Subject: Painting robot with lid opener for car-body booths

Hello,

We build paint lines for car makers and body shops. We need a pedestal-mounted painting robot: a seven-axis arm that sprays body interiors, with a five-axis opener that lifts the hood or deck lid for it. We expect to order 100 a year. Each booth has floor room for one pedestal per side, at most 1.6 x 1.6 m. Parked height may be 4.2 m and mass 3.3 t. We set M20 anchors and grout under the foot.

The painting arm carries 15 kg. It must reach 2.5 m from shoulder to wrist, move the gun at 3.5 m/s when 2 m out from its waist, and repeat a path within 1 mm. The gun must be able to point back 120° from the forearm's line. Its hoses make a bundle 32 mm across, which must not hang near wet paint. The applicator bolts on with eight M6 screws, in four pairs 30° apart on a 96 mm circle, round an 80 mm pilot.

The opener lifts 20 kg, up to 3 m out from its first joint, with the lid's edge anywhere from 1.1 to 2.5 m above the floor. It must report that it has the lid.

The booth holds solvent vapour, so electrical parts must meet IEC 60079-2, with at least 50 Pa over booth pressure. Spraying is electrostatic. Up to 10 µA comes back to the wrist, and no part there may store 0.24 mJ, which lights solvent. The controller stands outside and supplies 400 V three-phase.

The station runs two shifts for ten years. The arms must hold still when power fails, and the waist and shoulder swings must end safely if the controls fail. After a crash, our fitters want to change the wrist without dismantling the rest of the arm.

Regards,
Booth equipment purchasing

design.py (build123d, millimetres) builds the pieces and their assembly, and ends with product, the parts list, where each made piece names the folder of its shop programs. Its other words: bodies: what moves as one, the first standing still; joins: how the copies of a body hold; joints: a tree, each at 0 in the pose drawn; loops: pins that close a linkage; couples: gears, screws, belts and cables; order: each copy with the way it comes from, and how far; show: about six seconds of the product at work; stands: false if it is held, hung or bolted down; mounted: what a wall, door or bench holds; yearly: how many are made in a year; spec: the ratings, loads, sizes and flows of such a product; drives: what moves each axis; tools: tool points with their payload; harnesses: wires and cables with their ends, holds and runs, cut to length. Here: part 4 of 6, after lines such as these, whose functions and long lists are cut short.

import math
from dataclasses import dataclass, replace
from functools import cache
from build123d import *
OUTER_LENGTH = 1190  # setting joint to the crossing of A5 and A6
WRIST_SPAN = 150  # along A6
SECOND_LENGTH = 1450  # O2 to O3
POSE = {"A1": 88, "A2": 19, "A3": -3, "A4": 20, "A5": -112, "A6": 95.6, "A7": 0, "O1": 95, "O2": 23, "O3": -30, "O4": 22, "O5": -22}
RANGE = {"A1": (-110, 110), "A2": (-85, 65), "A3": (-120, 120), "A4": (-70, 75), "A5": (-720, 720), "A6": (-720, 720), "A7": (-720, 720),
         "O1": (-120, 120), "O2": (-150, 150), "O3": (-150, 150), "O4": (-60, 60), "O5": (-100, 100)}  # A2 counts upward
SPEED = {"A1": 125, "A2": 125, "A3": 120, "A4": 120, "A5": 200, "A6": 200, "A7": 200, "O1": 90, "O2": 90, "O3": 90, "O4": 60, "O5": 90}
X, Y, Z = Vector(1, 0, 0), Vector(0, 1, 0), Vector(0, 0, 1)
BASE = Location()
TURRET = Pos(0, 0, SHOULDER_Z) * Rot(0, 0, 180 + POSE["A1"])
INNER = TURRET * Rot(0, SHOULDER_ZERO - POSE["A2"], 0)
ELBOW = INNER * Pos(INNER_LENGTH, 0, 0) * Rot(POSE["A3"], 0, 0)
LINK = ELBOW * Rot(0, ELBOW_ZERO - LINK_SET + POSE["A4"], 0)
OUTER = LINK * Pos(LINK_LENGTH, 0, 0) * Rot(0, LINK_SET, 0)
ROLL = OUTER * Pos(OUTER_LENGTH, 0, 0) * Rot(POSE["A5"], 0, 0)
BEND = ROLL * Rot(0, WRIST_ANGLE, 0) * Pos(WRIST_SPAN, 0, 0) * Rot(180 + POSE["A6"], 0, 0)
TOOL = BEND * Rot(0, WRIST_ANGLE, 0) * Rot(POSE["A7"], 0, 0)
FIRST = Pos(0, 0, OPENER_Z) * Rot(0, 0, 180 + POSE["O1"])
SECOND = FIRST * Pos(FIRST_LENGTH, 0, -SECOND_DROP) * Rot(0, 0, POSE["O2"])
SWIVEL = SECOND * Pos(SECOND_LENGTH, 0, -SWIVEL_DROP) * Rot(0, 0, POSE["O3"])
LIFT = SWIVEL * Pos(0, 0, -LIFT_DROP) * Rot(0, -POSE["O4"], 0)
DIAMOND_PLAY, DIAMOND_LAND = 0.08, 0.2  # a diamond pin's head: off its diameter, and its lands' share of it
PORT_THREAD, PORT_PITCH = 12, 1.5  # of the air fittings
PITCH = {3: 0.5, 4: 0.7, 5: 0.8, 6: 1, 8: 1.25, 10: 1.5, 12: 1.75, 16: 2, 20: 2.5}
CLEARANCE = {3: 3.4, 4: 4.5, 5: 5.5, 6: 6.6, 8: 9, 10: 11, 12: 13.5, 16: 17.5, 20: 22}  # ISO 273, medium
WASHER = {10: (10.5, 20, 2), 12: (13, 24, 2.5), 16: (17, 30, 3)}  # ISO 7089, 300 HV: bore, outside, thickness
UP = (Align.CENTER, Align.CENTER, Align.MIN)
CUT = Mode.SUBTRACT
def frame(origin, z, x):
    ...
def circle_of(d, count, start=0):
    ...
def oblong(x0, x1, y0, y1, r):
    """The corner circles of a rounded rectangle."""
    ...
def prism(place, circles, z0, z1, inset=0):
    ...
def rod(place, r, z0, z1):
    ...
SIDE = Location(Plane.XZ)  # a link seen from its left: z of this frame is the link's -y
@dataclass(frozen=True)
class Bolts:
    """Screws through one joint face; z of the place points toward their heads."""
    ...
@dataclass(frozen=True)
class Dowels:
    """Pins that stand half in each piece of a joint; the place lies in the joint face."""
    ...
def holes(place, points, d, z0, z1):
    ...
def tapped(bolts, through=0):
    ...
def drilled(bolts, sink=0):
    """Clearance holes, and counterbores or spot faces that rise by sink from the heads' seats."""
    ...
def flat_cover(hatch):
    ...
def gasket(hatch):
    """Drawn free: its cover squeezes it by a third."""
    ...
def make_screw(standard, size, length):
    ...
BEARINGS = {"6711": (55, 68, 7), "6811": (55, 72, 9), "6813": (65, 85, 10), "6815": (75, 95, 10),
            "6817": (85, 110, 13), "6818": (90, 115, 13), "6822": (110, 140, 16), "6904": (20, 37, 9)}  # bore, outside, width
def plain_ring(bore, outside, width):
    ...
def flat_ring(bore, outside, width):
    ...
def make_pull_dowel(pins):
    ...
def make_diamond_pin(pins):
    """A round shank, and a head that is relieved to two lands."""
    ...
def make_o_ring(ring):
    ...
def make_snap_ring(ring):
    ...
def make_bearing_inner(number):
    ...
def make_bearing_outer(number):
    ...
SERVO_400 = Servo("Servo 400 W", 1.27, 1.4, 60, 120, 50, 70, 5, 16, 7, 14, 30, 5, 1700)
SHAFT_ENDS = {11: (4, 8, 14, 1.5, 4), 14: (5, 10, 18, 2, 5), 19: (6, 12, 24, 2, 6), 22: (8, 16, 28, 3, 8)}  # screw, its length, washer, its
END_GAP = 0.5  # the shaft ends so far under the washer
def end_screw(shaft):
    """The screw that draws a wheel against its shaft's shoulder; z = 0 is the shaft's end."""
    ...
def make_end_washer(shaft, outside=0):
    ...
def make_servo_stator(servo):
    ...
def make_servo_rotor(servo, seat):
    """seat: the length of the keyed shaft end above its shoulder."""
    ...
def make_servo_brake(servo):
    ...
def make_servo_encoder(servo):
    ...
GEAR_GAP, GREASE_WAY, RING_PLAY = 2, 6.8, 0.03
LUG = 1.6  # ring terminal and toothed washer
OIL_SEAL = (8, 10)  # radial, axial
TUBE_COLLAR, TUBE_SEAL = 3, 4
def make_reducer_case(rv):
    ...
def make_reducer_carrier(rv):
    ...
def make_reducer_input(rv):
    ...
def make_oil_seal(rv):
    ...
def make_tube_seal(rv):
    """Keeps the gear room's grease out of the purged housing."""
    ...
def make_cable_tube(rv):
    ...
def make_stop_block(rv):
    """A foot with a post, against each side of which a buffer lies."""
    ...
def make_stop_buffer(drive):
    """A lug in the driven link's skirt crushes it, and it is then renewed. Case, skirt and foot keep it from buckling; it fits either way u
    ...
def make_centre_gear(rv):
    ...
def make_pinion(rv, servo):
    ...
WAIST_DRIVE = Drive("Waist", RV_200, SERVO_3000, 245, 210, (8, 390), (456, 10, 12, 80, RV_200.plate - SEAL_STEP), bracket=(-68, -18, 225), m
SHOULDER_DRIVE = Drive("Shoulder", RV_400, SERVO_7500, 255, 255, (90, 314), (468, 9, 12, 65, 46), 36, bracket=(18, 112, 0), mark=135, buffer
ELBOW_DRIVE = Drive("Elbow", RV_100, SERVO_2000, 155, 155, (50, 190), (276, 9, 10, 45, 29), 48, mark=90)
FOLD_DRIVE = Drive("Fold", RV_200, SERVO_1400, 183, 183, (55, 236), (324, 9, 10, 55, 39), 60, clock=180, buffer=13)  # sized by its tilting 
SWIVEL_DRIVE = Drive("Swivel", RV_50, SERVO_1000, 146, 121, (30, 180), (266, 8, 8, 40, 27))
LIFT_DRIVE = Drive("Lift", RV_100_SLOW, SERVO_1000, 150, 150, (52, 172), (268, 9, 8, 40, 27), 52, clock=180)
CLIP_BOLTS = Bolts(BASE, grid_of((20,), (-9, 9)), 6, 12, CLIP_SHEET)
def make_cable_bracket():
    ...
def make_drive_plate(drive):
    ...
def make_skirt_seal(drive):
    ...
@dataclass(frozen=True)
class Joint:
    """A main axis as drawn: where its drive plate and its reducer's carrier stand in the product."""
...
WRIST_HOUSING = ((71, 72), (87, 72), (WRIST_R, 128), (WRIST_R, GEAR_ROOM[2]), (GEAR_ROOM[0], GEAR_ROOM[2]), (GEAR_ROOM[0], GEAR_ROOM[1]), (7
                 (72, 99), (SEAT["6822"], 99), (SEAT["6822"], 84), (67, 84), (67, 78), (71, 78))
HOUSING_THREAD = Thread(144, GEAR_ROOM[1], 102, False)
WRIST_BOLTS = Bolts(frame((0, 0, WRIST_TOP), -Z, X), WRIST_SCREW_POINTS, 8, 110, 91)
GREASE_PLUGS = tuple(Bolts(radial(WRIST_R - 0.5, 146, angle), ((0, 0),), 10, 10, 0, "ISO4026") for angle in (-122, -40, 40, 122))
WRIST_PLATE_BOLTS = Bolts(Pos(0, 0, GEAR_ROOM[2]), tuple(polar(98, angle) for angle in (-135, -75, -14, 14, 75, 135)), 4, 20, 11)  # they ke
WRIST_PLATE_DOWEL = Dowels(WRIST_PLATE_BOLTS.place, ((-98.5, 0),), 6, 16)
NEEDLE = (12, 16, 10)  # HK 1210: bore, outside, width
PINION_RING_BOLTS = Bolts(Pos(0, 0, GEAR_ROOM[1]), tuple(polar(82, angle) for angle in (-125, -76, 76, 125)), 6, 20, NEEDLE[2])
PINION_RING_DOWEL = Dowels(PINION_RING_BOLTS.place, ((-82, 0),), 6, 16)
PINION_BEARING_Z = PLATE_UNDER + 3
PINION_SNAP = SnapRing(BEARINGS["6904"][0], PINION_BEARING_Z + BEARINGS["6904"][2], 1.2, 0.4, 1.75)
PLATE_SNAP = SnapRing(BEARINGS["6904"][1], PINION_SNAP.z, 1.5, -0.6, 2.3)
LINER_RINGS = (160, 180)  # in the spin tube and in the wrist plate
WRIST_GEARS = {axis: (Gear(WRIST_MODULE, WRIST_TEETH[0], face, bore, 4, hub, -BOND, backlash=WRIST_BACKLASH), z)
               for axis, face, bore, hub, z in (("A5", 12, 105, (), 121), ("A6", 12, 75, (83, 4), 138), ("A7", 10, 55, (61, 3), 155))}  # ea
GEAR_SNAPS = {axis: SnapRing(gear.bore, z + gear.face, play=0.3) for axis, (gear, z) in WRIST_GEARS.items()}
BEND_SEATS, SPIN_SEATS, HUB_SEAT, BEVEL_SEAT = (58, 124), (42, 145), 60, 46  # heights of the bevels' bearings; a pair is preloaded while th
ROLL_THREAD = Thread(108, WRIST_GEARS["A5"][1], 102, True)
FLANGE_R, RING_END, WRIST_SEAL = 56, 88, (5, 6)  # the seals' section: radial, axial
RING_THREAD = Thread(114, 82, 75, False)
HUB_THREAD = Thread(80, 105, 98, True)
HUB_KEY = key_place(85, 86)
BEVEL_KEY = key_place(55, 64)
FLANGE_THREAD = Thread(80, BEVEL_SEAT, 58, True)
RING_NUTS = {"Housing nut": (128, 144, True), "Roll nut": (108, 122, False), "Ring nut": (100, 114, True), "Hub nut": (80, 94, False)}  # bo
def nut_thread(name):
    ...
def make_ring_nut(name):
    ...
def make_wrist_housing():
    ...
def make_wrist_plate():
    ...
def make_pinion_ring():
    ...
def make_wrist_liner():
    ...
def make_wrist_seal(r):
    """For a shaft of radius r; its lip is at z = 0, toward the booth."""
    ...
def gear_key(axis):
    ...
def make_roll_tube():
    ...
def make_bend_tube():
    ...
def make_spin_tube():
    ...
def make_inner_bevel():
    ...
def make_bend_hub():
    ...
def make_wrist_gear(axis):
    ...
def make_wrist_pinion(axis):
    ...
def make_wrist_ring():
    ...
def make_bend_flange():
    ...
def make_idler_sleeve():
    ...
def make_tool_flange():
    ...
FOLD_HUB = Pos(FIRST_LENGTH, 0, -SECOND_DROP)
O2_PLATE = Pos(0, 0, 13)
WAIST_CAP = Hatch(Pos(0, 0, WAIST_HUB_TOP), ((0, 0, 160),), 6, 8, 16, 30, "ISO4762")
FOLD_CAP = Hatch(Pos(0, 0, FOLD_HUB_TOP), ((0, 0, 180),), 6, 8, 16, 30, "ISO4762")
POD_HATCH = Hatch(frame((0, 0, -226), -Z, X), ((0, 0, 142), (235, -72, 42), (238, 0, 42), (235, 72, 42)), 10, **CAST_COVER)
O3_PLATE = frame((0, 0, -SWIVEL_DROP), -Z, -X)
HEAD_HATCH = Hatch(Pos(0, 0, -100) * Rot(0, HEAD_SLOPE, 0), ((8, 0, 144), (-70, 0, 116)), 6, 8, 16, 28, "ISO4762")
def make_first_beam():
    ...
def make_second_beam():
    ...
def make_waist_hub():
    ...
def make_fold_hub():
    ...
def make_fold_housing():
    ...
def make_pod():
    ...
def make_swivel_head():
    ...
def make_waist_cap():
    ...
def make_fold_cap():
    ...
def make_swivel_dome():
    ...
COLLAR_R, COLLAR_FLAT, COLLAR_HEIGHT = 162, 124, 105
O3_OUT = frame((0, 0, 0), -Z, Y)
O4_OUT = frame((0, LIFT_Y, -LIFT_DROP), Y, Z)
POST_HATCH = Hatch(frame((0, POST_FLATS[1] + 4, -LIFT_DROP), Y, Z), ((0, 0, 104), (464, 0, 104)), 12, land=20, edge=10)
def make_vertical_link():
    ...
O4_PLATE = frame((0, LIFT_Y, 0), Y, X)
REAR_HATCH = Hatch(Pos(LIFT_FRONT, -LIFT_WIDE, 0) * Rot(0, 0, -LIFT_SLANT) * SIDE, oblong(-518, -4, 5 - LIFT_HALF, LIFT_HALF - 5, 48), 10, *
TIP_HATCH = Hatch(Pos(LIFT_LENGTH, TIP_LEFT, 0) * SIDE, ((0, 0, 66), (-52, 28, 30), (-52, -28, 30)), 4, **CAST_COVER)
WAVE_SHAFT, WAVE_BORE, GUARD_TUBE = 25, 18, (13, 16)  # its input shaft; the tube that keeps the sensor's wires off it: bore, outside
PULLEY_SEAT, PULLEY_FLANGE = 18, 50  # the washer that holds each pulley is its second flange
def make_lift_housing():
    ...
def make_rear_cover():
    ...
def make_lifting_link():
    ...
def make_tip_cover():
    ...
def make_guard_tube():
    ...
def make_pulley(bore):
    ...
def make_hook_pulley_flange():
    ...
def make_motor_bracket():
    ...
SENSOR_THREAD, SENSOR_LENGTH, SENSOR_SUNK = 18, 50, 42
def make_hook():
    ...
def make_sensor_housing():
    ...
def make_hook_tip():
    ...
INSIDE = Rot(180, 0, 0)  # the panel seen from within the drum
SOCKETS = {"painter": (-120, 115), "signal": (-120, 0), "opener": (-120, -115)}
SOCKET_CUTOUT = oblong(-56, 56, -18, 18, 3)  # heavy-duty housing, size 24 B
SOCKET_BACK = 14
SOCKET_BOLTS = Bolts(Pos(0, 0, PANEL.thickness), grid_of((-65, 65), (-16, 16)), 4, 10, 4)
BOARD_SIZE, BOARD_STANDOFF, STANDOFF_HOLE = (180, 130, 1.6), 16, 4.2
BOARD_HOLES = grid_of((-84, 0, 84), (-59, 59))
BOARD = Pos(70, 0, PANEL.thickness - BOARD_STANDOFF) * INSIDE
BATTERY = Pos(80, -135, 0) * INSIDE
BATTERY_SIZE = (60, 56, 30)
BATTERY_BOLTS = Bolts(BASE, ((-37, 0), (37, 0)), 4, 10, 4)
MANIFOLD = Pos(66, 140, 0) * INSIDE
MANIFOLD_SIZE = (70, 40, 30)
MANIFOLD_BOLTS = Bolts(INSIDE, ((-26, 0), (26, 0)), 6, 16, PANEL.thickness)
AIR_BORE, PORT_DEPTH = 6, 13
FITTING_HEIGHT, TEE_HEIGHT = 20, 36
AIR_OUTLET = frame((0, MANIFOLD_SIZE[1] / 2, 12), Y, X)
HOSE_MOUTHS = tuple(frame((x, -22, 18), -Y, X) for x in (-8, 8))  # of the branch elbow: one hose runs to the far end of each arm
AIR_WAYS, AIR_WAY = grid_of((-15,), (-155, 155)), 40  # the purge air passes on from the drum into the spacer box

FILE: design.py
EARTH_STUD = Bolts(INSIDE, ((-170, -55),), 6, 8, LUG)
GLANDS = PAD_FACE * GLAND_HATCH.place


@dataclass(frozen=True)
class Bulkhead:
    """A bought unit whose threaded neck passes a plate, under a lock nut; its sealing face is z = 0."""
    name: str
    what: str
    finish: str
    grams: int
    size: int
    flats: int
    body: tuple  # diameter, height
    bore: float = 0  # open from the neck's end
    neck: float = 15
    nut: float = 6


POWER_GLAND = Bulkhead("Power gland", "Ex e cable gland M40x1.5, with its stopper", "stainless steel", 220, 40, 46, (44, 38))
SIGNAL_GLAND = Bulkhead("Signal gland", "Ex e cable gland M25x1.5, with its stopper", "stainless steel", 90, 25, 30, (28, 30))
SMALL_GLAND = Bulkhead("Small gland", "Ex e cable gland M16x1.5, with its stopper", "stainless steel", 40, 16, 22, (19, 24))
BLUE_SOCKET = Bulkhead("Blue socket", "M12 panel feed-through, 4 poles, sealed, for intrinsically safe circuits", "#3a7fd0 plastic", 25, 16, 22, (15, 16))
PRESSURE_SWITCH = Bulkhead("Pressure switch", "differential pressure switch 50 Pa, NAMUR, intrinsically safe", "stainless steel", 110, 16, 22, (30, 45), 6)
PURGE_VENT = Bulkhead("Purge vent", "purge relief valve with spark arrestor and flow switch, NAMUR, intrinsically safe", "stainless steel", 180, 25, 30, (28, 50), 14)
GLAND_PLATE = ((POWER_GLAND, (-120, -70)), (POWER_GLAND, (-120, 70)), (SIGNAL_GLAND, (-120, 0)), (SMALL_GLAND, (-50, 70)), (SMALL_GLAND, (30, 90)),
               (BLUE_SOCKET, (130, 70)), (PRESSURE_SWITCH, (30, 0)), (PURGE_VENT, (120, -80)))  # the small glands take the air hose and the lid sensor's blue cable
SENSOR_SOCKET = (165, -120)  # in the connector panel, over 50 from every other terminal


def make_connector_panel():
    with BuildPart() as panel:
        add(flat_cover(PANEL))
        thick = PANEL.thickness
        for point in SOCKETS.values():
            add(prism(Pos(*point), SOCKET_CUTOUT, 0, thick), mode=CUT)
            holes(Pos(*point), SOCKET_BOLTS.points, SOCKET_BOLTS.size, 0, thick)
        holes(BOARD, BOARD_HOLES, STANDOFF_HOLE, -BOARD_STANDOFF, 0)
        holes(BATTERY, BATTERY_BOLTS.points, BATTERY_BOLTS.size, -thick, 0)
        drilled(MANIFOLD_BOLTS.on(MANIFOLD))
        holes(MANIFOLD, [(0, 0)], 22, -thick, 0)
        holes(BASE, AIR_WAYS, AIR_WAY, 0, thick)
        holes(BASE, [SENSOR_SOCKET], BLUE_SOCKET.size + 0.5, 0, thick)
        tapped(EARTH_STUD)
    return panel.part


def make_gland_plate():
    with BuildPart() as plate:
        add(flat_cover(GLAND_HATCH))
        for unit, point in GLAND_PLATE:
            holes(BASE, [point], unit.size + 0.5, 0, GLAND_HATCH.thickness)
    return plate.part


def make_panel_socket():
    with BuildPart() as socket:
        add(prism(BASE, oblong(-70, 70, -21.5, 21.5, 4), PANEL.thickness, PANEL.thickness + SOCKET_BOLTS.grip))
        add(prism(BASE, oblong(-60, 60, -21.5, 21.5, 4), PANEL.thickness, 33))
        add(prism(BASE, SOCKET_CUTOUT, -SOCKET_BACK, PANEL.thickness, 0.5))
        add(prism(BASE, SOCKET_CUTOUT, 18, 33), mode=CUT)
        drilled(SOCKET_BOLTS)
    return socket.part


def make_encoder_board():
    with BuildPart() as board:
        Box(*BOARD_SIZE, align=UP)
        with Locations(*BOARD_HOLES):
            Hole(1.6)
    return board.part


def make_standoff():
    with BuildPart() as standoff:
        Cylinder(STANDOFF_HOLE / 2, BOARD_STANDOFF, align=UP)
        Hole(1.5)
    return standoff.part


def make_battery_box():
    with BuildPart() as battery:
        Box(*BATTERY_SIZE, align=UP)
        add(prism(BASE, oblong(-43, 43, -8, 8, 4), 0, BATTERY_BOLTS.grip))
        drilled(BATTERY_BOLTS)
    return battery.part


def make_purge_manifold():
    length, width, high = MANIFOLD_SIZE
    with BuildPart() as block:
        Box(length, width, high, align=UP)
        holes(BASE, [(0, 0)], PORT_THREAD, 0, AIR_OUTLET.position.Z + AIR_BORE)
        holes(AIR_OUTLET, [(0, 0)], AIR_BORE, -width / 2, 0)
        holes(AIR_OUTLET, [(0, 0)], PORT_THREAD, -PORT_DEPTH, 0)
        tapped(MANIFOLD_BOLTS)
    return block.part


def hex_body(flats, z0, z1):
    return Solid.extrude(Pos(0, 0, z0) * Face(Wire.make_polygon(circle_of(flats / math.cos(math.pi / 6), 6))), Z * (z1 - z0))


def make_air_fitting():
    with BuildPart() as fitting:
        add([rod(BASE, PORT_THREAD / 2, -9, 0), hex_body(17, 0, 12), rod(BASE, 7, 12, FITTING_HEIGHT)])
        Hole(AIR_BORE / 2)
    return fitting.part


def make_outlet_tee():
    with BuildPart() as tee:
        branch = frame((0, 0, TEE_HEIGHT - 16), X, Y)
        add([rod(BASE, PORT_THREAD / 2, -9, 0), hex_body(17, 0, 10), rod(BASE, 7, 10, TEE_HEIGHT), rod(branch, 6.5, 0, 16)])
        add([rod(BASE, AIR_BORE / 2, -9, TEE_HEIGHT), rod(branch, AIR_BORE / 2 - 0.5, 0, 16)], mode=CUT)
    return tee.part


def make_branch_elbow():
    with BuildPart() as elbow:
        add([rod(BASE, PORT_THREAD / 2, -9, 0), hex_body(17, 0, 10), prism(BASE, oblong(-16, 16, -8, 8, 3), 10, 26), *(rod(mouth, 7, -16, 0) for mouth in HOSE_MOUTHS)])
        add([rod(BASE, AIR_BORE / 2, -9, 18), rod(frame((0, 0, 18), X, Y), 4, -13, 13), *(rod(mouth, AIR_BORE / 2, -22, 0) for mouth in HOSE_MOUTHS)], mode=CUT)
    return elbow.part


def make_bulkhead(unit):
    with BuildPart() as part:
        d, high = unit.body
        add([rod(BASE, unit.size / 2, -unit.neck, 0), hex_body(unit.flats, 0, 8), rod(BASE, d / 2, 8, high)])
        if unit.bore:
            holes(BASE, [(0, 0)], unit.bore, -unit.neck, high - 20)
        if unit is PURGE_VENT:
            holes(frame((0, 0, 22), X, Y), [(0, 0)], 10, -d, d)
    return part.part


def make_thin_nut(size, flats, high):
    with BuildPart() as nut:
        add(hex_body(flats, 0, high))
        Hole(size / 2)
    return nut.part


def make_lid_sensor():
    return plain_ring(0, SENSOR_THREAD, SENSOR_LENGTH)


# ---------------------------------------------------------------- the eight main joints
HEAD = SECOND * Pos(SECOND_LENGTH, 0, 0)
JOINTS = {joint.axis: joint for joint in (
    Joint("A1", WAIST_DRIVE, A1_PLATE, TURRET * A1_OUT, -1, back_faced=True),
    Joint("A2", SHOULDER_DRIVE, INNER * A2_PLATE, TURRET * A2_OUT, 1),
    Joint("A3", ELBOW_DRIVE, INNER * A3_PLATE, ELBOW * A3_OUT, 1, back_faced=True),
    Joint("A4", ELBOW_DRIVE, ELBOW * A4_PLATE, LINK * A4_PLATE, -1),
    Joint("O1", WAIST_DRIVE, O1_PLATE, FIRST, 1),
    Joint("O2", FOLD_DRIVE, SECOND * O2_PLATE, FIRST * FOLD_HUB * O2_PLATE, -1),
    Joint("O3", SWIVEL_DRIVE, HEAD * O3_PLATE, SWIVEL * O3_OUT, -1, back_faced=True, rim=COLLAR_R),
    Joint("O4", LIFT_DRIVE, LIFT * O4_PLATE, SWIVEL * O4_OUT, 1))}


# ---------------------------------------------------------------- parts list
WHITE, GREY, BLACK, DARK, CREAM = "#e4e4e2 paint", "#97989a paint", "#17181a paint", "#4b4e52 paint", "#f6f4e8 plastic"
CAST, ALLOY, SHEET = "aluminium A356", "aluminium 6061-T6", "aluminium 5052-H32"
STEEL, GEAR_STEEL, SHAFT_STEEL = "mild steel S235", "case-hardening steel 16MnCr5", "alloy steel 42CrMo4"
EFFICIENCY = 0.85
WRIST_OVERLOAD = 1.8  # the amplifiers' limit, for the pinions' teeth

FLAT_COVERS = {"Box": (BOX_HATCHES[0], GREY), "Drum front": (DRUM_FRONT, WHITE), "Turret floor": (TURRET_FLOOR, WHITE),
               "Turret side": (TURRET_SIDE, WHITE), "Inner arm": (ARM_SIDE, WHITE), "Knee": (KNEE_HATCH, WHITE), "Vertical link": (POST_HATCH, WHITE)}
GASKETS = {**{f"{name} lid": hatch for name, (hatch, _) in FLAT_COVERS.items()}, "Drum side lid": DRUM_SIDES[0], "Connector panel": PANEL, "Gland plate": GLAND_HATCH, "Outer arm lid": OUTER_HATCH,
           "Motor cover": MOTOR_HATCH, "Elbow cap": ELBOW_HATCH, "Link cover": LINK_HATCH, "Waist cap": WAIST_CAP, "Fold cap": FOLD_CAP, "Pod": POD_HATCH, "Swivel dome": HEAD_HATCH,
           "Root lid": ROOT_HATCH, "Rear cover": REAR_HATCH, "Tip cover": TIP_HATCH}
PLATES = {f"{drive.name} drive plate": drive for drive in (WAIST_DRIVE, SHOULDER_DRIVE, ELBOW_DRIVE, FOLD_DRIVE, SWIVEL_DRIVE, LIFT_DRIVE)}

pieces, makers = {}, {}


def made(name, material, finish, make, *sizes):
    pieces[name] = {"folder": name.lower().replace(" ", "_").replace("-", "_"), "material": material, "finish": finish}
    makers[name] = make, sizes


def bought(name, what, finish, make, *sizes, **facts):
    pieces[name] = {"bought": what, "finish": finish, **facts}
    makers[name] = make, sizes
    return name


def thread(place, d, z0, z1, male, pitch=0):
    return {"male": male, "d": d, "pitch": pitch or PITCH[d], "from": (place * Pos(0, 0, z0)).position, "to": (place * Pos(0, 0, z1)).position}


def threads_for(bolts):
    return [thread(bolts.place * Pos(*point), bolts.size, 0, -bolts.depth, False) for point in bolts.points]


PORT_STUD = [thread(BASE, PORT_THREAD, 0, -9, True, PORT_PITCH)]


def list_made_pieces():
    for name, make in (("Column shell", make_column_shell), ("Column back", make_column_back), ("Column rib", make_column_rib),
                       ("Lifting tube", make_lifting_tube), ("Mounting pad", make_mounting_pad)):
        made(name, STEEL, GREY, make)
    made("Floor plate", STEEL, "#c9c9c9 paint", make_floor_plate)
    made("Foot flange", STEEL, "#c9c9c9 paint", make_foot_flange)
    for name, finish, make in (("Spacer box", GREY, make_spacer_box), ("Base drum", WHITE, make_base_drum), ("Turret", WHITE, make_turret), ("Inner arm", "#c3c6c8 paint", make_inner_arm),
                               ("Motor cover", WHITE, make_motor_cover), ("Elbow housing", WHITE, make_elbow_housing), ("Elbow cap", WHITE, make_elbow_cap),
                               ("Offset link", WHITE, make_offset_link), ("Link cover", WHITE, make_link_cover), ("Root housing", WHITE, make_root_housing),
                               ("Knuckle", "#f6f4e8 paint", make_knuckle), ("Waist hub", DARK, make_waist_hub), ("Waist cap", WHITE, make_waist_cap), ("Fold hub", WHITE, make_fold_hub),
                               ("Fold cap", WHITE, make_fold_cap), ("Fold housing", WHITE, make_fold_housing), ("Pod", WHITE, make_pod), ("Swivel head", WHITE, make_swivel_head),
                               ("Swivel dome", WHITE, make_swivel_dome), ("Vertical link", WHITE, make_vertical_link), ("Lift housing", WHITE, make_lift_housing),
                               ("Rear cover", WHITE, make_rear_cover), ("Lifting link", BLACK, make_lifting_link), ("Tip cover", GREY, make_tip_cover), ("Root lid", WHITE, make_root_lid)):
        made(name, CAST, finish, make)
    for name, finish, make in (("First beam", WHITE, make_first_beam), ("Second beam", WHITE, make_second_beam), ("Motor plate", "aluminium", make_motor_plate),
                               ("Pilot ring", "aluminium", make_pilot_ring), ("Wrist housing", "#f6f4e8 paint", make_wrist_housing), ("Wrist plate", "#f6f4e8 paint", make_wrist_plate),
                               ("Wrist ring", "#f6f4e8 paint", make_wrist_ring), ("Hook", BLACK, make_hook), ("Hook tip", BLACK, make_hook_tip), ("Sensor housing", BLACK, make_sensor_housing),
                               ("Purge manifold", "aluminium", make_purge_manifold), ("Pinion ring", "aluminium", make_pinion_ring), ("Guard tube", "aluminium", make_guard_tube)):
        made(name, ALLOY, finish, make)
    made("Pulley", ALLOY, "aluminium", make_pulley, SERVO_400.shaft)
    made("Hook pulley", ALLOY, "aluminium", make_pulley, WAVE_SHAFT)
    made("Hook pulley flange", STEEL, "zinc steel", make_hook_pulley_flange)
    for name, make in (("Roll tube", make_roll_tube), ("Bend tube", make_bend_tube), ("Spin tube", make_spin_tube), ("Bend hub", make_bend_hub), ("Inner bevel", make_inner_bevel),
                       ("Idler sleeve", make_idler_sleeve), ("Shaft coupling", make_shaft_coupling), ("Shaft plug", make_shaft_plug)):
        made(name, SHAFT_STEEL, "steel", make)
    made("Bend flange", "stainless steel 303", "stainless steel", make_bend_flange)
    made("Tool flange", "stainless steel 303", "stainless steel", make_tool_flange)
    made("Outer arm", "PA6", CREAM, make_outer_arm)  # cast nylon, annealed and conditioned before it is cut
    made("Drive shaft", "phenolic laminate", "brown plastic", make_drive_shaft)
    made("Wrist liner", "PTFE", "white plastic", make_wrist_liner)
    made("Hose guide", "PA12", CREAM, make_hose_guide)
    made("Knuckle liner", "PA12", "white plastic", make_knuckle_liner)
    made("Motor bracket", STEEL, "zinc steel", make_motor_bracket)
    made("Pulley flange", STEEL, "zinc steel", make_end_washer, SERVO_400.shaft, PULLEY_FLANGE)
    made("Cable bracket", STEEL, "zinc steel", make_cable_bracket)
    made("Outer arm lid", "acetal (POM)", CREAM, flat_cover, OUTER_HATCH)
    made("Connector panel", SHEET, "aluminium", make_connector_panel)
    made("Gland plate", SHEET, "aluminium", make_gland_plate)
    made("Drum side lid", SHEET, WHITE, make_drum_side_lid)
    made("Encoder board", "FR4", "green plastic", make_encoder_board)
    for name, (hatch, finish) in FLAT_COVERS.items():
        made(f"{name} lid", SHEET, finish, flat_cover, hatch)
    for name, hatch in GASKETS.items():
        made(f"{name} gasket", "foam", "black rubber", gasket, hatch)  # closed-cell FKM sponge, against solvents
    for name, drive in PLATES.items():
        made(name, ALLOY, WHITE, make_drive_plate, drive)
        made(drive.rv.gear_names[0], GEAR_STEEL, "steel", make_centre_gear, drive.rv)
        made(drive.rv.gear_names[1], GEAR_STEEL, "steel", make_pinion, drive.rv, drive.servo)
        made(f"Cable tube {drive.rv.name}", "steel C45", "steel", make_cable_tube, drive.rv)
        if drive.rv.stop:
            made(f"Stop block {drive.rv.name}", "structural steel S355", "zinc steel", make_stop_block, drive.rv)
            made(f"{drive.name} buffer", "PA6", "white plastic", make_stop_buffer, drive)
    for axis in WRIST_GEARS:
        made(f"Wrist gear {axis}", GEAR_STEEL, "steel", make_wrist_gear, axis)
        made(f"Wrist pinion {axis}", GEAR_STEEL, "steel", make_wrist_pinion, axis)
    for journal in SHIMS:
        made(f"Bevel shim {journal}", STEEL, "steel", make_bevel_shim, journal)
    for name in RING_NUTS:
        made(name, "steel C45", "blackened steel", make_ring_nut, name)
    for name, cut in {"Wrist housing": HOUSING_THREAD, "Roll tube": ROLL_THREAD, "Wrist ring": RING_THREAD, "Bend hub": HUB_THREAD, "Tool flange": FLANGE_THREAD,
                      **{name: nut_thread(name) for name in RING_NUTS}}.items():
        pieces[name]["threads"] = [thread(BASE, cut.d, cut.start, cut.end, cut.male, cut.pitch)]


# ---------------------------------------------------------------- assembly: copies, bodies, joints and the order of work
# Every screw and ring nut goes in with anaerobic threadlocker, which also seals its thread; reducers, drive plates, servos and bolted flanges
# lie on liquid gasket. Neither is listed as a join
places, bodies = {}, {"frame": []}
joins, joints, loops, couples, drives, servos = [], [], [], [], [], {}


def fit(piece, body, place):
    """Adds a copy of the piece to a body, and gives its name."""
    places.setdefault(piece, []).append(place)
    name = f"{piece}-{len(places[piece])}"
    bodies.setdefault(body, []).append(name)
    return name


def up(place):
    return Plane(place).z_dir


class Steps(list):
    def put(self, names, way=None, travel=0, then=(), **how):
        """then: further moves on the way out."""
        if way:
            how.update({"path": [way * travel, *then]} if then else {"from": way, "travel": travel})
        self.append({"put": [names] if isinstance(names, str) else list(names), **how})
        return names

    def group(self, name):
        steps = Steps()
        self.append({"group": name, "steps": steps})
        return steps

    def press(self, name, into, way, travel, kind="press", then=()):
        joins.append([name, into, kind])
        return self.put(name, way, travel, then)

    def screw(self, body, place, *patterns, travel=0, then=(), kind=""):
        for bolts in patterns:
            name = kind or {"ISO4762": "Cap screw", "ISO7380": "Button screw", "ISO4026": "Grease plug"}[bolts.standard]
            size = f"M{bolts.size}x{bolts.length}"
            piece = bought(f"{name} {size}", f"{bolts.standard} {size}", "blackened steel" if bolts.size > 6 else "stainless steel", make_screw, bolts.standard, bolts.size, bolts.length)
            stack = [(piece, bolts.grip)]
            if bolts.washers:
                washer = bought(f"Hardened washer M{bolts.size}", f"ISO7089 M{bolts.size}", "blackened steel", flat_ring, *WASHER[bolts.size])
                stack = [(washer, bolts.grip), (piece, bolts.grip + WASHER[bolts.size][2])]
            for piece, z in stack:
                self.put([fit(piece, body, place * bolts.place * Pos(*point, z)) for point in bolts.points], up(place * bolts.place), travel or bolts.length + 2, then)

    def dowel(self, body, place, pins, into, way):
        size, face, names = f"{pins.d}x{pins.length}", place * pins.place, []
        for point in pins.points:
            seat = face * Pos(*point)
            if pins.pull:
                piece = bought(f"Pull dowel {size}", f"hardened pull dowel DIN 7979 D {size}, with inner thread M{pins.pull}", "steel", make_pull_dowel, pins)
            elif pins.diamond and point == pins.points[-1]:
                piece = bought(f"Diamond pin {size}", f"hardened locating pin {size}, press-fit shank, diamond head {pins.d - DIAMOND_PLAY:g}", "steel", make_diamond_pin, pins)
                centre = face * Pos(*pins.points[0]) if names else face
                seat = frame(seat.position, way, centre.position - seat.position)
            else:
                piece = bought(f"Dowel {size}", f"ISO2338 {size}", "steel", plain_ring, 0, pins.d, pins.length)
            names.append(fit(piece, body, seat * Pos(0, 0, -pins.length / 2)))
        joins.extend([name, into, "press"] for name in self.put(names, way, pins.length + 2))

    def o_ring(self, ring, body, place, way, travel):
        size = f"{ring.bore:g}x{ring.cord:g}"
        self.put(fit(bought(f"O-ring {size}", f"ORING {size}", "brown rubber", make_o_ring, ring, material="rubber FKM"), body, place), way, travel)

    def bearing(self, number, place, inner_body, outer_body, way, travel):
        kind = "sealed four-point ball bearing, preloaded" if number in ("6817", "6822") else f"ball bearing {number}-2RS C3"
        what = "{}, {} x {} x {}".format(kind, *BEARINGS[number])
        if number in ("6711", "6815", "6817", "6822", "6904"):  # the wrist discharges through these
            what += ", with conductive grease"
        rings = [fit(bought(f"Bearing {number} {ring}", what, "steel", make, number), body, place)
                 for ring, make, body in (("inner", make_bearing_inner, inner_body), ("outer", make_bearing_outer, outer_body))]
        return self.put(rings, way, travel)

    def plug(self, body, place, eyes):
        self.screw(body, place, *(eye.plug for eye in eyes), kind="Eye plug")

    def snap(self, ring, body, place, into, travel):
        what = f"snap ring for {'shafts SW' if ring.depth > 0 else 'bores SB'} {ring.d}"
        piece = bought(f"Snap ring {ring.d}", what, "blackened steel", make_snap_ring, ring, material="spring steel", flexible=True)
        self.press(fit(piece, body, place * Pos(0, 0, ring.z)), into, up(place), travel, "snap")

    def draw_on(self, washer, shaft, body, end, travel=20):
        """Draws a keyed wheel against its shoulder, by a washer and a screw in the shaft's end."""
        self.put(fit(washer, body, end * Pos(0, 0, END_GAP)), up(end), travel)
        self.screw(body, end, end_screw(shaft), travel=travel)

    def cover(self, name, hatch, body, place, travel=60, *then):
        for piece, seat in ((f"{name} gasket", hatch.place * Pos(0, 0, -hatch.sunk)), (name, hatch.place)):
            self.put(fit(piece, body, place * seat), up(place * seat), travel)
        self.screw(body, place * hatch.place, hatch.bolts, travel=travel, then=then)


def hinge(name, on, moves, place, way=Z):
    joint = {"name": name, "type": "hinge", "on": on, "moves": moves, "at": place.position, "axis": (place * Pos(way)).position - place.position}
    if name in RANGE:
        joint["range"] = [end - POSE[name] for end in RANGE[name]]
    if name in WRIST_GEARS:
        joint["after"] = {axis: 0 for axis in RANGE if axis[0] == "A" and axis != name}  # the other servos hold still
    joints.append(joint)
    return joint["axis"]


def fit_servo(steps, axis, servo, seat, body, place, phase, ratio, limit=math.inf, overload=2.5, **more):
    """Puts a servo down as one unit, and lists it as the axis's drive; gives its rotor."""
    what = f"AC servo motor 400 V {servo.name[6:]}, {servo.torque} Nm, frame {servo.square}, with shaft seal, 24 V brake and absolute encoder"
    parts = (("stator", "black paint", 0.56, make_servo_stator, ()), ("rotor", "steel", 0.24, make_servo_rotor, (seat,)),
             ("brake", "black paint", 0.16, make_servo_brake, ()), ("encoder", "red plastic", 0.04, make_servo_encoder, ()))
    names = []
    for part, finish, share, make, sizes in parts:
        piece = bought(f"{servo.name} {part}", what, finish, make, servo, *sizes, grams=round(share * servo.grams))
        names.append(fit(piece, f"{axis} rotor", place * Rot(0, 0, phase)) if part == "rotor" else fit(piece, body, place))
    pieces[f"{servo.name} rotor"]["threads"] = threads_for(end_screw(servo.shaft).on(Pos(0, 0, servo.shaft_length)))
    steps.put(names)
    hinge(f"{axis} rotor", body, f"{axis} rotor", place)
    rated = min(servo.torque * ratio * EFFICIENCY, limit)
    drives.append({"joint": axis, "by": names[:2], "rated": round(rated), "peak": round(overload * rated), "speed": SPEED[axis], "brake": True, **more})
    servos[axis] = servo, place, names[0], names[2]
    return names[1]


def fit_drive(order, axis, fixed, driven):
    """Builds a drive on the bench and bolts it to its housing."""
    joint = JOINTS[axis]
    drive, place, output = joint.drive, joint.plate, joint.output
    rv, way, wheel_body = drive.rv, up(place), f"{axis} input"
    steps = order.group(f"{axis} drive")
    plate = steps.put(fit(f"{drive.name} drive plate", fixed, place))
    seal = bought(f"Tube seal {rv.tube[1]}", f"radial shaft seal FKM {rv.tube[1]} x {rv.tube[1] + 2 * TUBE_SEAL} x {TUBE_SEAL}", "brown rubber", make_tube_seal, rv, material="rubber FKM")
    steps.press(fit(seal, fixed, place * Pos(0, 0, rv.seal_z)), plate, way, 80)
    steps.screw(fixed, place, rv.grease_screws, kind="Grease screw")
    steps.dowel(fixed, place, rv.case_dowel, plate, way)

    last = order if drive.screws[0] < rv.d else steps  # a reducer that covers its plate's screws goes on after them
    unit = Steps()
    what = f"hollow cycloidal reducer {rv.name}, ratio {rv.ratio}, backlash at most 1 arcmin, with angular contact main bearings"
    case, carrier, sleeve = [fit(bought(f"Reducer {rv.name} {part}", what, "steel", make, rv, grams=round(share * rv.grams), **more), body, at) for part, make, share, body, at, more in (
        ("case", make_reducer_case, 0.42, fixed, place, {}), ("carrier", make_reducer_carrier, 0.555, driven, output, {"threads": threads_for(rv.carrier_bolts)}),
        ("input", make_reducer_input, 0.025, wheel_body, place, {}))]
    unit.put([case, carrier])
    unit.dowel(driven, output, rv.carrier_dowels, carrier, way)
    seal = bought(f"Oil seal {rv.name}", f"radial shaft seal FKM {rv.carrier} x {rv.carrier + 2 * OIL_SEAL[0]} x {OIL_SEAL[1]}", "brown rubber", make_oil_seal, rv, material="rubber FKM")
    unit.press(fit(seal, fixed, place * Pos(0, 0, rv.case_top - OIL_SEAL[1])), case, way, 40)
    pipe = unit.group(f"{axis} cable tube")  # pressed in while the carrier's bare back lies on a ring anvil
    joins.append([pipe.put(fit(f"Cable tube {rv.name}", driven, output)), carrier, "press"])
    pipe.o_ring(rv.tube_ring, driven, output * Pos(0, 0, rv.tube_ring_z), -way, 170)
    unit.put(f"@{axis} cable tube", way, 180)
    centre = unit.group(f"{axis} centre gear")  # the input sleeve comes loose: it gets its gear and bearing on the press, and then slides in over the tube
    centre.put(sleeve)
    wheel = centre.press(fit(rv.gear_names[0], wheel_body, place * Pos(0, 0, rv.gear_z)), sleeve, -way, 60)
    inner, outer = centre.bearing(rv.bearing, place * Pos(0, 0, rv.bearing_z), wheel_body, fixed, -way, 30)
    unit.put(f"@{axis} centre gear", -way, 120)
    joins.extend([[outer, plate, "glue"], [inner, sleeve, "press"]])

    motor, phase = steps.group(f"{axis} servo"), 180 - drive.clock + 180 / rv.teeth[1]
    seat, shaft, end = rv.face + GEAR_GAP - END_GAP, drive.servo.shaft, place * drive.motor * Pos(0, 0, drive.servo.shaft_length)
    fit_servo(motor, axis, drive.servo, seat, fixed, place * drive.motor, phase, drive.ratio, rv.rated)
    pinion = motor.put(fit(rv.gear_names[1], f"{axis} rotor", end * Pos(0, 0, -seat) * Rot(0, 0, phase)), way, 40)
    size, _, outside, thickness, _ = SHAFT_ENDS[shaft]
    motor.draw_on(bought(f"End washer M{size}", f"wide washer {CLEARANCE[size]} x {outside} x {thickness}", "blackened steel", make_end_washer, shaft), shaft, f"{axis} rotor", end)
    steps.put(f"@{axis} servo", -way, 70)
    steps.screw(fixed, place * drive.motor, drive.servo.bolts)
    if drive.bracket:
        steps.put(fit("Cable bracket", fixed, place * drive.bracket_place), -way, 280)
        steps.screw(fixed, place * drive.bracket_place, CLIP_BOLTS)
    lip = bought(f"Skirt seal {2 * drive.seal}", f"axial lip seal FKM {2 * drive.seal}", "black rubber", make_skirt_seal, drive, material="rubber FKM")
    steps.press(fit(lip, fixed, place), plate, way, 110)

    hinge(wheel_body, fixed, wheel_body, place)
    couples.append({"follows": wheel_body, "drive": axis, "ratio": -joint.sense * rv.ratio, "between": [sleeve, carrier], "unit": True})
    couples.append({"follows": f"{axis} rotor", "drive": wheel_body, "ratio": -rv.teeth[0] / rv.teeth[1], "between": [pinion, wheel]})
    order.put(f"@{axis} drive", way, drive.servo.length + 90)
    order.screw(fixed, place, drive.bolts)
    last.group(f"{axis} reducer").extend(unit)
    last.put(f"@{axis} reducer", way, 90)
    bolts = rv.case_bolts
    if rv.stop:
        last.put(fit(f"Stop block {rv.name}", fixed, place), way, 60)
        last.screw(fixed, place, rv.stop_bolts)
        last.put([fit(f"{drive.name} buffer", fixed, place * side) for side in (BASE, Pos(0, 0, rv.stop_foot + rv.stop_top) * INSIDE)], way, 40)
        last.screw(fixed, place, rv.buffer_bolts)
        bolts = replace(bolts, points=[point for point in bolts.points if point not in rv.stop_bolts.points])
    last.screw(fixed, place, bolts)


def fit_bulkhead(steps, unit, place, thickness):
    """place: on the plate's face, where the unit's body stands."""
    piece = bought(unit.name, unit.what, unit.finish, make_bulkhead, unit, grams=unit.grams, threads=[thread(BASE, unit.size, 0, -unit.neck, True, PORT_PITCH)])
    steps.put(fit(piece, "frame", place), up(place), 30)
    nut = bought(f"Lock nut M{unit.size}", f"hexagon lock nut M{unit.size}x{PORT_PITCH}", "stainless steel", make_thin_nut, unit.size, unit.flats, unit.nut,
                 threads=[thread(BASE, unit.size, 0, unit.nut, False, PORT_PITCH)])
    steps.put(fit(nut, "frame", place * INSIDE * Pos(0, 0, thickness)), -up(place), 20)


def build_gland_plate(order):
    steps, thickness = order.group("glands"), GLAND_HATCH.thickness
    steps.put(fit("Gland plate", "frame", GLANDS))
    for unit, point in GLAND_PLATE:
        fit_bulkhead(steps, unit, GLANDS * Pos(*point, thickness), thickness)
    order.put(fit("Gland plate gasket", "frame", GLANDS * Pos(0, 0, -GLAND_HATCH.sunk)), -X, 20)
    order.put("@glands", -X, 60)
    order.screw("frame", GLANDS, GLAND_HATCH.bolts)


def build_pedestal(order):
    order.put(fit("Floor plate", "frame", COLUMN))
    order.screw("frame", COLUMN, JACK_BOLTS)
    steps = order.group("column")  # MAG fillet welds throughout
    shell = steps.put(fit("Column shell", "frame", COLUMN))
    for z in RIB_Z:
        steps.press(fit("Column rib", "frame", COLUMN * Pos(0, 0, z)), shell, X, COLUMN_DEPTH, "weld")
    for z in PORT_Z:
        steps.press(fit("Lifting tube", "frame", COLUMN * Pos(PORT_X, 0, z) * SIDE), shell, -Y, COLUMN_WIDTH + 20, "weld")
    pad = steps.press(fit("Mounting pad", "frame", PAD_FACE), shell, -X, 50, "weld")
    back = steps.press(fit("Column back", "frame", COLUMN), shell, X, COLUMN_DEPTH, "weld")
    joins.append([steps.press(fit("Foot flange", "frame", COLUMN), shell, -Z, 50, "weld"), back, "weld"])
    order.put("@column", Z, 100)
    order.screw("frame", COLUMN, FOOT_BOLTS)
    order.screw("frame", COLUMN, EARTH_BOLT, kind="Earth screw")
    order.dowel("frame", BASE, PAD_DOWELS, pad, -X)
    build_gland_plate(order)
    box = order.put(fit("Spacer box", "frame", BASE), -X, 100)
    for side in (-1, 1):
        order.screw("frame", BASE, replace(PAD_BOLTS, points=[point for point in PAD_BOLTS.points if point[0] * side < 0]), travel=64, then=[Y * side * 60])
    order.plug("frame", BASE, BOX_EYES)
    order.dowel("frame", BASE, DRUM_DOWELS, box, -X)


def build_panel(order):
    place, steps = PANEL.place, order.group("panel")
    panel = steps.put(fit("Connector panel", "frame", place))
    standoff = bought("Standoff", f"STANDOFF M3x{BOARD_STANDOFF}", "zinc steel", make_standoff)
    for point in BOARD_HOLES:
        steps.press(fit(standoff, "frame", place * BOARD * Pos(*point, -BOARD_STANDOFF)), panel, X, 20)
    steps.put(fit("Encoder board", "frame", place * BOARD), -X, 20)
    steps.screw("frame", place, Bolts(BOARD, BOARD_HOLES, 3, 6, BOARD_SIZE[2]))
    socket = bought("Panel socket", "heavy-duty bulkhead socket, size 24 B, crimp insert of 46 poles, 16 A 500 V", "grey paint", make_panel_socket, grams=260)
    for point in SOCKETS.values():
        steps.put(fit(socket, "frame", place * Pos(*point)), X, 30)
        steps.screw("frame", place * Pos(*point), SOCKET_BOLTS)
    steps.put(fit(bought("Battery box", "encoder back-up battery 6 V 5 Ah, primary cells, in an intrinsically safe case with potted limiting resistor", "black plastic", make_battery_box, grams=130), "frame", place * BATTERY), -X, 30)
    steps.screw("frame", place * BATTERY, BATTERY_BOLTS)
    block = place * MANIFOLD
    unit = steps.group("manifold")
    unit.put(fit("Purge manifold", "frame", block))
    elbow = bought("Branch elbow", "push-in swivel branch elbow M12x1.5, two 8 mm tubes", "brass", make_branch_elbow, threads=PORT_STUD, grams=45)
    unit.put(fit(elbow, "frame", block * AIR_OUTLET), up(block * AIR_OUTLET), 15)
    steps.put("@manifold", -X, 40)
    steps.screw("frame", block, MANIFOLD_BOLTS)
    steps.put(fit(bought("Air fitting", "push-in fitting M12x1.5, 8 mm tube", "brass", make_air_fitting, threads=PORT_STUD), "frame", block * INSIDE), X, 50)
    fit_bulkhead(steps, BLUE_SOCKET, place * Pos(*SENSOR_SOCKET) * INSIDE, PANEL.thickness)
    steps.screw("frame", place, EARTH_STUD, kind="Earth screw")
    order.put(fit("Connector panel gasket", "frame", place * Pos(0, 0, -PANEL.sunk)), X, 20)
    order.put("@panel", X, 120)
    order.screw("frame", place, PANEL.bolts)

def build_base(order):
    hinge("A1", "frame", "turret", TURRET)
    hinge("O1", "frame", "first link", FIRST)
    steps = order.group("base")
    steps.put(fit("Base drum", "frame", BASE))
    fit_drive(steps, "A1", "frame", "turret")
    fit_drive(steps, "O1", "frame", "first link")
    build_panel(steps)
    order.put("@base", -X, 100)
    order.screw("frame", BASE, DRUM_BOLTS)
    order.plug("frame", BASE, DRUM_EYES)


def fit_knuckle(steps, body, link):
    """Slides a knuckle on, with its liner hooked into it."""
    unit, way = steps.group(f"{body} knuckle"), -up(link * MOUTH_IN)
    unit.put(fit("Knuckle liner", body, link))
    for mouth in (MOUTH_IN, MOUTH_OUT):
        unit.o_ring(LINER_RING, body, link * mouth * Pos(0, 0, LINER_RING_Z), up(link * mouth), 12)
    knuckle = unit.put(fit("Knuckle", body, link), -up(link), 27, then=[way * 150])
    steps.put(f"@{body} knuckle", way, 120)
    fasten_mouth(steps, knuckle, body, link * MOUTH_IN)
    steps.screw(body, link, KNUCKLE_PLUG)
    return knuckle


def fasten_mouth(steps, knuckle, body, mouth):
    for pins in MOUTH_DOWELS:
        steps.dowel(body, mouth, pins, knuckle, up(mouth * pins.place))
    steps.screw(body, mouth, *MOUTH_BOLTS)


def fit_wrist_seal(steps, r, body, place, into):
    what = f"radial shaft seal FKM {2 * r} x {2 * (r + WRIST_SEAL[0])} x {WRIST_SEAL[1]}"
    steps.press(fit(bought(f"Wrist seal {2 * r}", what, "brown rubber", make_wrist_seal, r, material="rubber FKM"), body, place), into, -up(place), 20)


def fit_key(steps, shaft, body, key, away):
    steps.press(fit(bought("Key", "parallel key DIN 6885 A 4x4x10", "steel", make_key), body, key), shaft, up(key), 5, then=[away])


def fit_keyed(steps, piece, shaft, body, place, key, way, travel=40):
    """Sets the key in the shaft's pocket, and presses the piece on over it."""
    fit_key(steps, shaft, body, key, way * travel)
    return steps.press(fit(piece, body, place), shaft, way, travel)


def fit_shim(steps, number, body, seat, way, travel):
    """Lays a bevel's shim under the seat of its bearing of that number."""
    steps.put(fit(f"Bevel shim {BEARINGS[number][0]}", body, seat * Pos(0, 0, -SHIM)), way, travel)


def build_roll_stage(steps):
    """The wrist's closed gearbox: three concentric tubes with their gears and pinions; gives the bevel tubes and the pinions."""
    fixed, turning = OUTER * WRIST_AXIS, ROLL * MOUTH_IN
    way = up(fixed)
    housing = steps.put(fit("Wrist housing", "outer arm", fixed))
    fit_wrist_seal(steps, KNUCKLE_R, "outer arm", fixed * Pos(0, 0, WRIST_HOUSING[0][1]), housing)
    inner, outer = steps.bearing("6822", fixed * Pos(0, 0, 84), "wrist roll", "outer arm", way, 90)
    steps.put(fit("Housing nut", "outer arm", fixed * Pos(0, 0, 100)), way, 70)
    tubes = {"A5": steps.press(fit("Roll tube", "wrist roll", turning), inner, -way, 70)}
    joins.append([outer, housing, "press"])
    steps.put(fit("Roll nut", "wrist roll", turning * Pos(0, 0, 100)), way, 70)
    steps.dowel("outer arm", fixed, PINION_RING_DOWEL, housing, way)
    unit = steps.group("pinion ring")
    floor = unit.put(fit("Pinion ring", "outer arm", fixed))
    needle = bought("Needle bush", "drawn cup needle roller bearing HK 1210, {} x {} x {}".format(*NEEDLE), "steel", plain_ring, *NEEDLE)
    for point in SHAFT_POINTS:
        unit.press(fit(needle, "outer arm", fixed * Pos(*point, GEAR_ROOM[1])), floor, way, 15)
    steps.put("@pinion ring", way, 70)
    steps.screw("outer arm", fixed, PINION_RING_BOLTS, travel=80)
    pinions, carrier, holder = {}, "wrist roll", tubes["A5"]
    meshed = {"A5": turning, "A6": turning * Rot(0, 0, 180 / BEVEL_TEETH[0] - POSE["A6"]), "A7": turning}
    for (axis, (gear, z)), body, piece, number, seats in zip(WRIST_GEARS.items(), ("wrist roll", "bend tube", "spin tube"), ("", "Bend tube", "Spin tube"), ("", "6815", "6711"), ((), BEND_SEATS, SPIN_SEATS)):
        turning = meshed[axis]
        if piece:
            lower = steps.bearing(number, turning * Pos(0, 0, seats[0]), body, carrier, -way, 60)
            fit_shim(steps, number, body, turning * Pos(0, 0, seats[0]), -way, 60)
            tubes[axis] = steps.put(fit(piece, body, turning), -way, 160)
            upper = steps.bearing(number, turning * Pos(0, 0, seats[1]), body, carrier, way, 120)
            joins.extend([ring, seat, "press"] for rings in (lower, upper) for ring, seat in zip(rings, (tubes[axis], holder)))
            hinge(body, carrier, body, turning)
            carrier, holder = body, tubes[axis]
        seat, key = turning * Pos(0, 0, z), turning * gear_key(axis)
        fit_key(steps, tubes[axis], body, key, way * 120)
        wheel = steps.put(fit(f"Wrist gear {axis}", f"{axis} gear" if piece else body, seat), way, 120)
        steps.snap(GEAR_SNAPS[axis], body, turning, tubes[axis], 60)
        if not piece:
            joins.append([wheel, tubes[axis], "glue"])
        else:
            loops.append({"between": [f"{axis} gear", body], "at": (key * Pos(0, 0, WRIST_KEY[0] / 2)).position, "axis": hinge(f"{axis} gear", "outer arm", f"{axis} gear", turning)})
        ratio, angle = WRIST_TEETH[0] / WRIST_TEETH[1], SHAFT_ANGLES[axis]
        turned_by = (fixed.inverse() * turning).orientation.Z - angle
        place = fixed * Rot(0, 0, angle) * Pos(SHAFT_CIRCLE, 0) * Rot(0, 0, (180 / WRIST_TEETH[1] - turned_by * ratio) % (360 / WRIST_TEETH[1]) + 80)
        pinions[axis] = fit(f"Wrist pinion {axis}", f"{axis} shaft", place), place
        hinge(f"{axis} shaft", "outer arm", f"{axis} shaft", place)
        couples.append({"follows": f"{axis} shaft", "drive": f"{axis} gear" if piece else "A5", "ratio": -ratio if piece else ratio, "between": [pinions[axis][0], wheel]})
    cover = steps.group("wrist plate")
    plate = cover.put(fit("Wrist plate", "outer arm", fixed))
    for axis, (pinion, place) in pinions.items():
        unit = cover.group(f"{axis} pinion")  # gets its bearing on the press, and is pressed into the plate by the outer ring
        unit.put(pinion)
        rings = unit.bearing("6904", place * Pos(0, 0, PINION_BEARING_Z), f"{axis} shaft", "outer arm", way, 60)
        joins.extend([ring, seat, "press"] for ring, seat in zip(rings, (pinion, plate)))
        unit.snap(PINION_SNAP, f"{axis} shaft", place, pinion, 50)
        cover.put(f"@{axis} pinion", way, 120)
        cover.snap(PLATE_SNAP, "outer arm", place, plate, 50)
    cover.dowel("outer arm", fixed, WRIST_DOWEL, plate, way)
    steps.dowel("outer arm", fixed, WRIST_PLATE_DOWEL, housing, way)
    steps.put("@wrist plate", way, 80)
    steps.screw("outer arm", fixed, WRIST_PLATE_BOLTS)
    liner = steps.group("wrist liner")
    liner.put(fit("Wrist liner", "outer arm", fixed))
    for z in LINER_RINGS[::-1]:
        liner.o_ring(LINER_RING, "outer arm", fixed * Pos(0, 0, z), -way, 110)
    steps.put("@wrist liner", way, 170)
    steps.screw("outer arm", fixed, *GREASE_PLUGS)
    return tubes, pinions


def build_ring(steps, place, fixed, turning):
    """A wrist ring with its bearing under the ring nut; gives the bearing's inner ring."""
    ring = steps.put(fit("Wrist ring", fixed, place))
    inner, outer = steps.bearing("6817", place * Pos(0, 0, HUB_SEAT), turning, fixed, up(place), 30)
    joins.append([outer, ring, "press"])
    steps.put(fit("Ring nut", fixed, place * Pos(0, 0, 73)), up(place), 20)
    fit_wrist_seal(steps, FLANGE_R, fixed, place * Pos(0, 0, RING_END) * INSIDE, ring)
    return inner


def build_knuckles(steps, tubes):
    knuckle = fit_knuckle(steps, "wrist roll", ROLL)
    inner_mesh = Rot(0, 0, 180 / BEVEL_TEETH[1])

    place = ROLL * MOUTH_OUT
    way, hub_place = up(place), BEND * MOUTH_IN * FAR_END
    stage = steps.group("bend stage")
    inner = build_ring(stage, place, "wrist roll", "wrist bend")
    fit_shim(stage, "6817", "wrist bend", place * Pos(0, 0, HUB_SEAT), -way, 30)
    hub = stage.press(fit("Bend hub", "wrist bend", hub_place), inner, -way, 80)
    fit_keyed(stage, "Bend flange", hub, "wrist bend", hub_place, hub_place * HUB_KEY, way)
    stage.put(fit("Hub nut", "wrist bend", hub_place * Pos(0, 0, 96)), way, 20)
    idler_place, idler = place * inner_mesh, stage.group("idler")
    near = idler.put(fit("Inner bevel", "idler", idler_place))
    fit_shim(idler, "6711", "idler", place * Pos(0, 0, BEVEL_SEAT), way, 40)
    rings = idler.bearing("6711", place * Pos(0, 0, BEVEL_SEAT), "idler", "wrist bend", way, 40)
    sleeve = fit_keyed(idler, "Idler sleeve", near, "idler", idler_place, idler_place * BEVEL_KEY, way)
    joins.extend([ring, seat, "press"] for ring, seat in zip(rings, (near, hub)))
    stage.put("@idler", -way, 90)
    idler = stage.group("far bevel")
    far = idler.put(fit("Inner bevel", "idler", idler_place * FAR_END))
    fit_shim(idler, "6711", "idler", place * FAR_END * Pos(0, 0, BEVEL_SEAT), -way, 40)
    rings = idler.bearing("6711", place * FAR_END * Pos(0, 0, BEVEL_SEAT), "idler", "wrist bend", -way, 40)
    idler.press(fit("Key", "idler", idler_place * FAR_END * BEVEL_KEY), far, up(idler_place * BEVEL_KEY), 20)
    joins.extend([[rings[0], far, "press"], [rings[1], hub, "press"], [far, sleeve, "press"]])
    stage.put("@far bevel", way, 50)
    steps.put("@bend stage", way, 140)
    fasten_mouth(steps, knuckle, "wrist roll", place)
    knuckle = fit_knuckle(steps, "wrist bend", BEND)

    place = BEND * MOUTH_OUT
    way = up(place)
    lead = ((BEND * MOUTH_IN).inverse() * idler_place * FAR_END).orientation.Z
    spindle = place * inner_mesh * Rot(0, 0, -lead)
    stage = steps.group("flange stage")
    inner = build_ring(stage, place, "wrist bend", "tool flange")
    flange = stage.press(fit("Tool flange", "tool flange", spindle), inner, way, 50)
    stage.put(fit("Hub nut", "tool flange", spindle * Pos(0, 0, HUB_SEAT) * INSIDE), -way, 30)
    bevel = stage.group("flange bevel")
    last = bevel.put(fit("Inner bevel", "tool flange", spindle))
    fit_shim(bevel, "6711", "tool flange", spindle * Pos(0, 0, BEVEL_SEAT), way, 40)
    bevel.press(fit("Key", "tool flange", spindle * BEVEL_KEY), last, up(spindle * BEVEL_KEY), 20)
    joins.append([last, flange, "press"])
    stage.put("@flange bevel", -way, 50)
    steps.put("@flange stage", way, 140)
    fasten_mouth(steps, knuckle, "wrist bend", place)

    hinge("idler", "wrist bend", "idler", idler_place)
    couples.append({"follows": "bend tube", "drive": "A6", "ratio": -1, "between": [tubes["A6"], hub]})
    couples.append({"follows": "idler", "drive": "A7", "ratio": 1, "between": [far, last]})
    couples.append({"follows": "spin tube", "drive": "idler", "ratio": -1, "between": [tubes["A7"], near]})


def fit_drive_shaft(steps, axis, place):
    """Bonds and pins a shaft's two ends into its tube, and fixes it on its gearbox."""
    body, way, unit = f"{axis} shaft", up(place), steps.group(f"{axis} shaft")
    foot, top = place * Pos(0, 0, SHAFT_FOOT), place * Pos(0, 0, SHAFT_FOOT + SHAFT_LENGTH) * INSIDE
    tube = unit.put(fit("Drive shaft", body, foot))
    for piece, at in (("Shaft plug", foot), ("Shaft coupling", top)):
        end = unit.press(fit(piece, body, at), tube, -up(at), 50, "glue")
        unit.dowel(body, at, Dowels(frame((0, 0, SHAFT_PIN[1]), Y, X), ((0, 0),), SHAFT_PIN[0], SHAFT_TUBE[0] - 2), end, -Plane(place).y_dir)
    steps.put(f"@{axis} shaft", -way, 50)
    steps.screw(body, top, *COUPLING_SCREWS, kind="Set screw")


def fit_bleeder(steps):
    place, (size, stud), length = OUTER * BLEED_LINE, BLEEDER_STUD, BLEEDER[1]
    ends = [thread(BASE, size, 0, -stud, True), thread(BASE, size, length, length - stud - 2, False)]
    resistor = bought("Bleed resistor", "high-voltage resistor 33 megohm, 60 kV, {} x {}, with M6 stud and M6 socket".format(*BLEEDER), "red plastic", make_bleed_resistor, grams=130, threads=ends)
    pin = bought("Bleed pin", "sprung contact pin M6, 12 stroke, 10 N, pressed in by 9", "brass", make_bleed_pin, grams=30, threads=ends[:1])
    for k, piece in enumerate([resistor] * BLEEDERS + [pin]):
        steps.put(fit(piece, "outer arm", place * Pos(0, 0, k * length)), up(place), 15)


def build_outer_arm(order):
    hinge("A5", "outer arm", "wrist roll", ROLL, X)
    hinge("A6", "wrist roll", "wrist bend", BEND * Pos(-WRIST_SPAN / 2, 0), X)
    hinge("A7", "wrist bend", "tool flange", TOOL * Pos(MOUTH, 0), X)
    steps, way, face = order.group("outer arm"), up(OUTER * WRIST_AXIS), OUTER * MOTOR_PLATE_FACE
    arm = steps.put(fit("Outer arm", "outer arm", OUTER))
    inside, outside, length = INSERT
    insert = bought(f"Insert M{inside}", f"threaded insert M{inside} in M{outside}, {length} long", "stainless steel", flat_ring, *INSERT,
                    threads=[thread(BASE, outside, length, 0, True), thread(BASE, inside, length, 0, False)])
    for bolts in (ARM_BOLTS.on(face), WRIST_BOLTS.on(OUTER * WRIST_AXIS)):
        steps.put([fit(insert, "outer arm", bolts.place * Pos(*point, -length)) for point in bolts.points], up(bolts.place), length + 2)
    steps.press(fit("Hose guide", "outer arm", OUTER), arm, -up(OUTER * HOSE_WAY), HOSE_WAY_DEPTH, "glue")
    tubes, pinions = build_roll_stage(steps.group("wrist"))

    motors = steps.group("wrist motors")
    plate = motors.put(fit("Motor plate", "outer arm", face))
    motors.dowel("outer arm", face, PLATE_DOWELS, plate, way)
    motors.dowel("outer arm", face, ARM_DOWELS, plate, -way)
    motors.put(fit(bought("Outlet tee", "push-in run tee M12x1.5, 8 mm tube", "brass", make_outlet_tee, threads=PORT_STUD), "outer arm", face * PAINTER_JET), way, 15)
    what = f"planetary gearbox, frame 60, ratio {GEARBOX_RATIO}, backlash 3 arcmin"
    for axis, (_, place) in pinions.items():
        spindle = place * Pos(0, 0, OUTER_LENGTH - ROOT_END) * INSIDE
        seat = frame(spindle.position, -way, Plane(OUTER).z_dir)
        motor = seat * Pos(0, 0, -GEARBOX_LENGTH)
        tapped_holes = threads_for(GEARBOX_BOLTS) + threads_for(SERVO_400.bolts.on(Pos(0, 0, -GEARBOX_LENGTH)))
        _, output, hub = motors.put([fit(bought("Gearbox case", what, "aluminium", make_gearbox_case, grams=650, threads=tapped_holes), "outer arm", seat),
                                     fit(bought("Gearbox output", what, "steel", make_gearbox_output, grams=330), f"{axis} shaft", spindle),
                                     fit(bought("Gearbox input", what, "steel", make_gearbox_input, grams=120), f"{axis} rotor", seat)], way, 260)
        motors.screw("outer arm", seat, GEARBOX_BOLTS)
        more = {"A5": {}, "A6": {"with": "A5"}, "A7": {"with": "A6", "limit": 40}}[axis]  # the inner bevels bear 40 Nm
        rotor = fit_servo(motors.group(f"{axis} servo"), axis, SERVO_400, PULLEY_SEAT, "outer arm", motor, 0, GEARBOX_RATIO * WRIST_TEETH[0] / WRIST_TEETH[1],
                          overload=WRIST_OVERLOAD, **more)
        motors.put(f"@{axis} servo", way, 170)
        motors.screw("outer arm", motor, SERVO_400.bolts)
        joins.append([rotor, hub, "press"])
        couples.append({"follows": f"{axis} rotor", "drive": f"{axis} shaft", "ratio": -GEARBOX_RATIO, "between": [hub, output], "unit": True})
    for axis, (_, place) in pinions.items():
        fit_drive_shaft(motors, axis, place)
    fit_bleeder(motors)
    steps.put("@wrist motors", way, ARM_FOOT - ARM_TOP + 20)
    steps.screw("outer arm", face, ARM_BOLTS)
    steps.put("@wrist", -way, 60)  # in service it comes off whole, with A5 turned to reach each screw
    steps.screw("outer arm", OUTER * WRIST_AXIS, WRIST_BOLTS)
    build_knuckles(steps, tubes)
    root = steps.put(fit("Root housing", "outer arm", OUTER), way, 220)
    steps.screw("outer arm", face, PLATE_BOLTS)
    left = up(OUTER * SIDE)
    steps.put(fit("Pilot ring", "outer arm", OUTER * ROOT_BOLTS.place), left, 20)
    steps.dowel("outer arm", OUTER, ROOT_DOWELS, root, left)
    order.put("@outer arm", -left, 400)
    order.screw("outer arm", OUTER, ROOT_BOLTS)
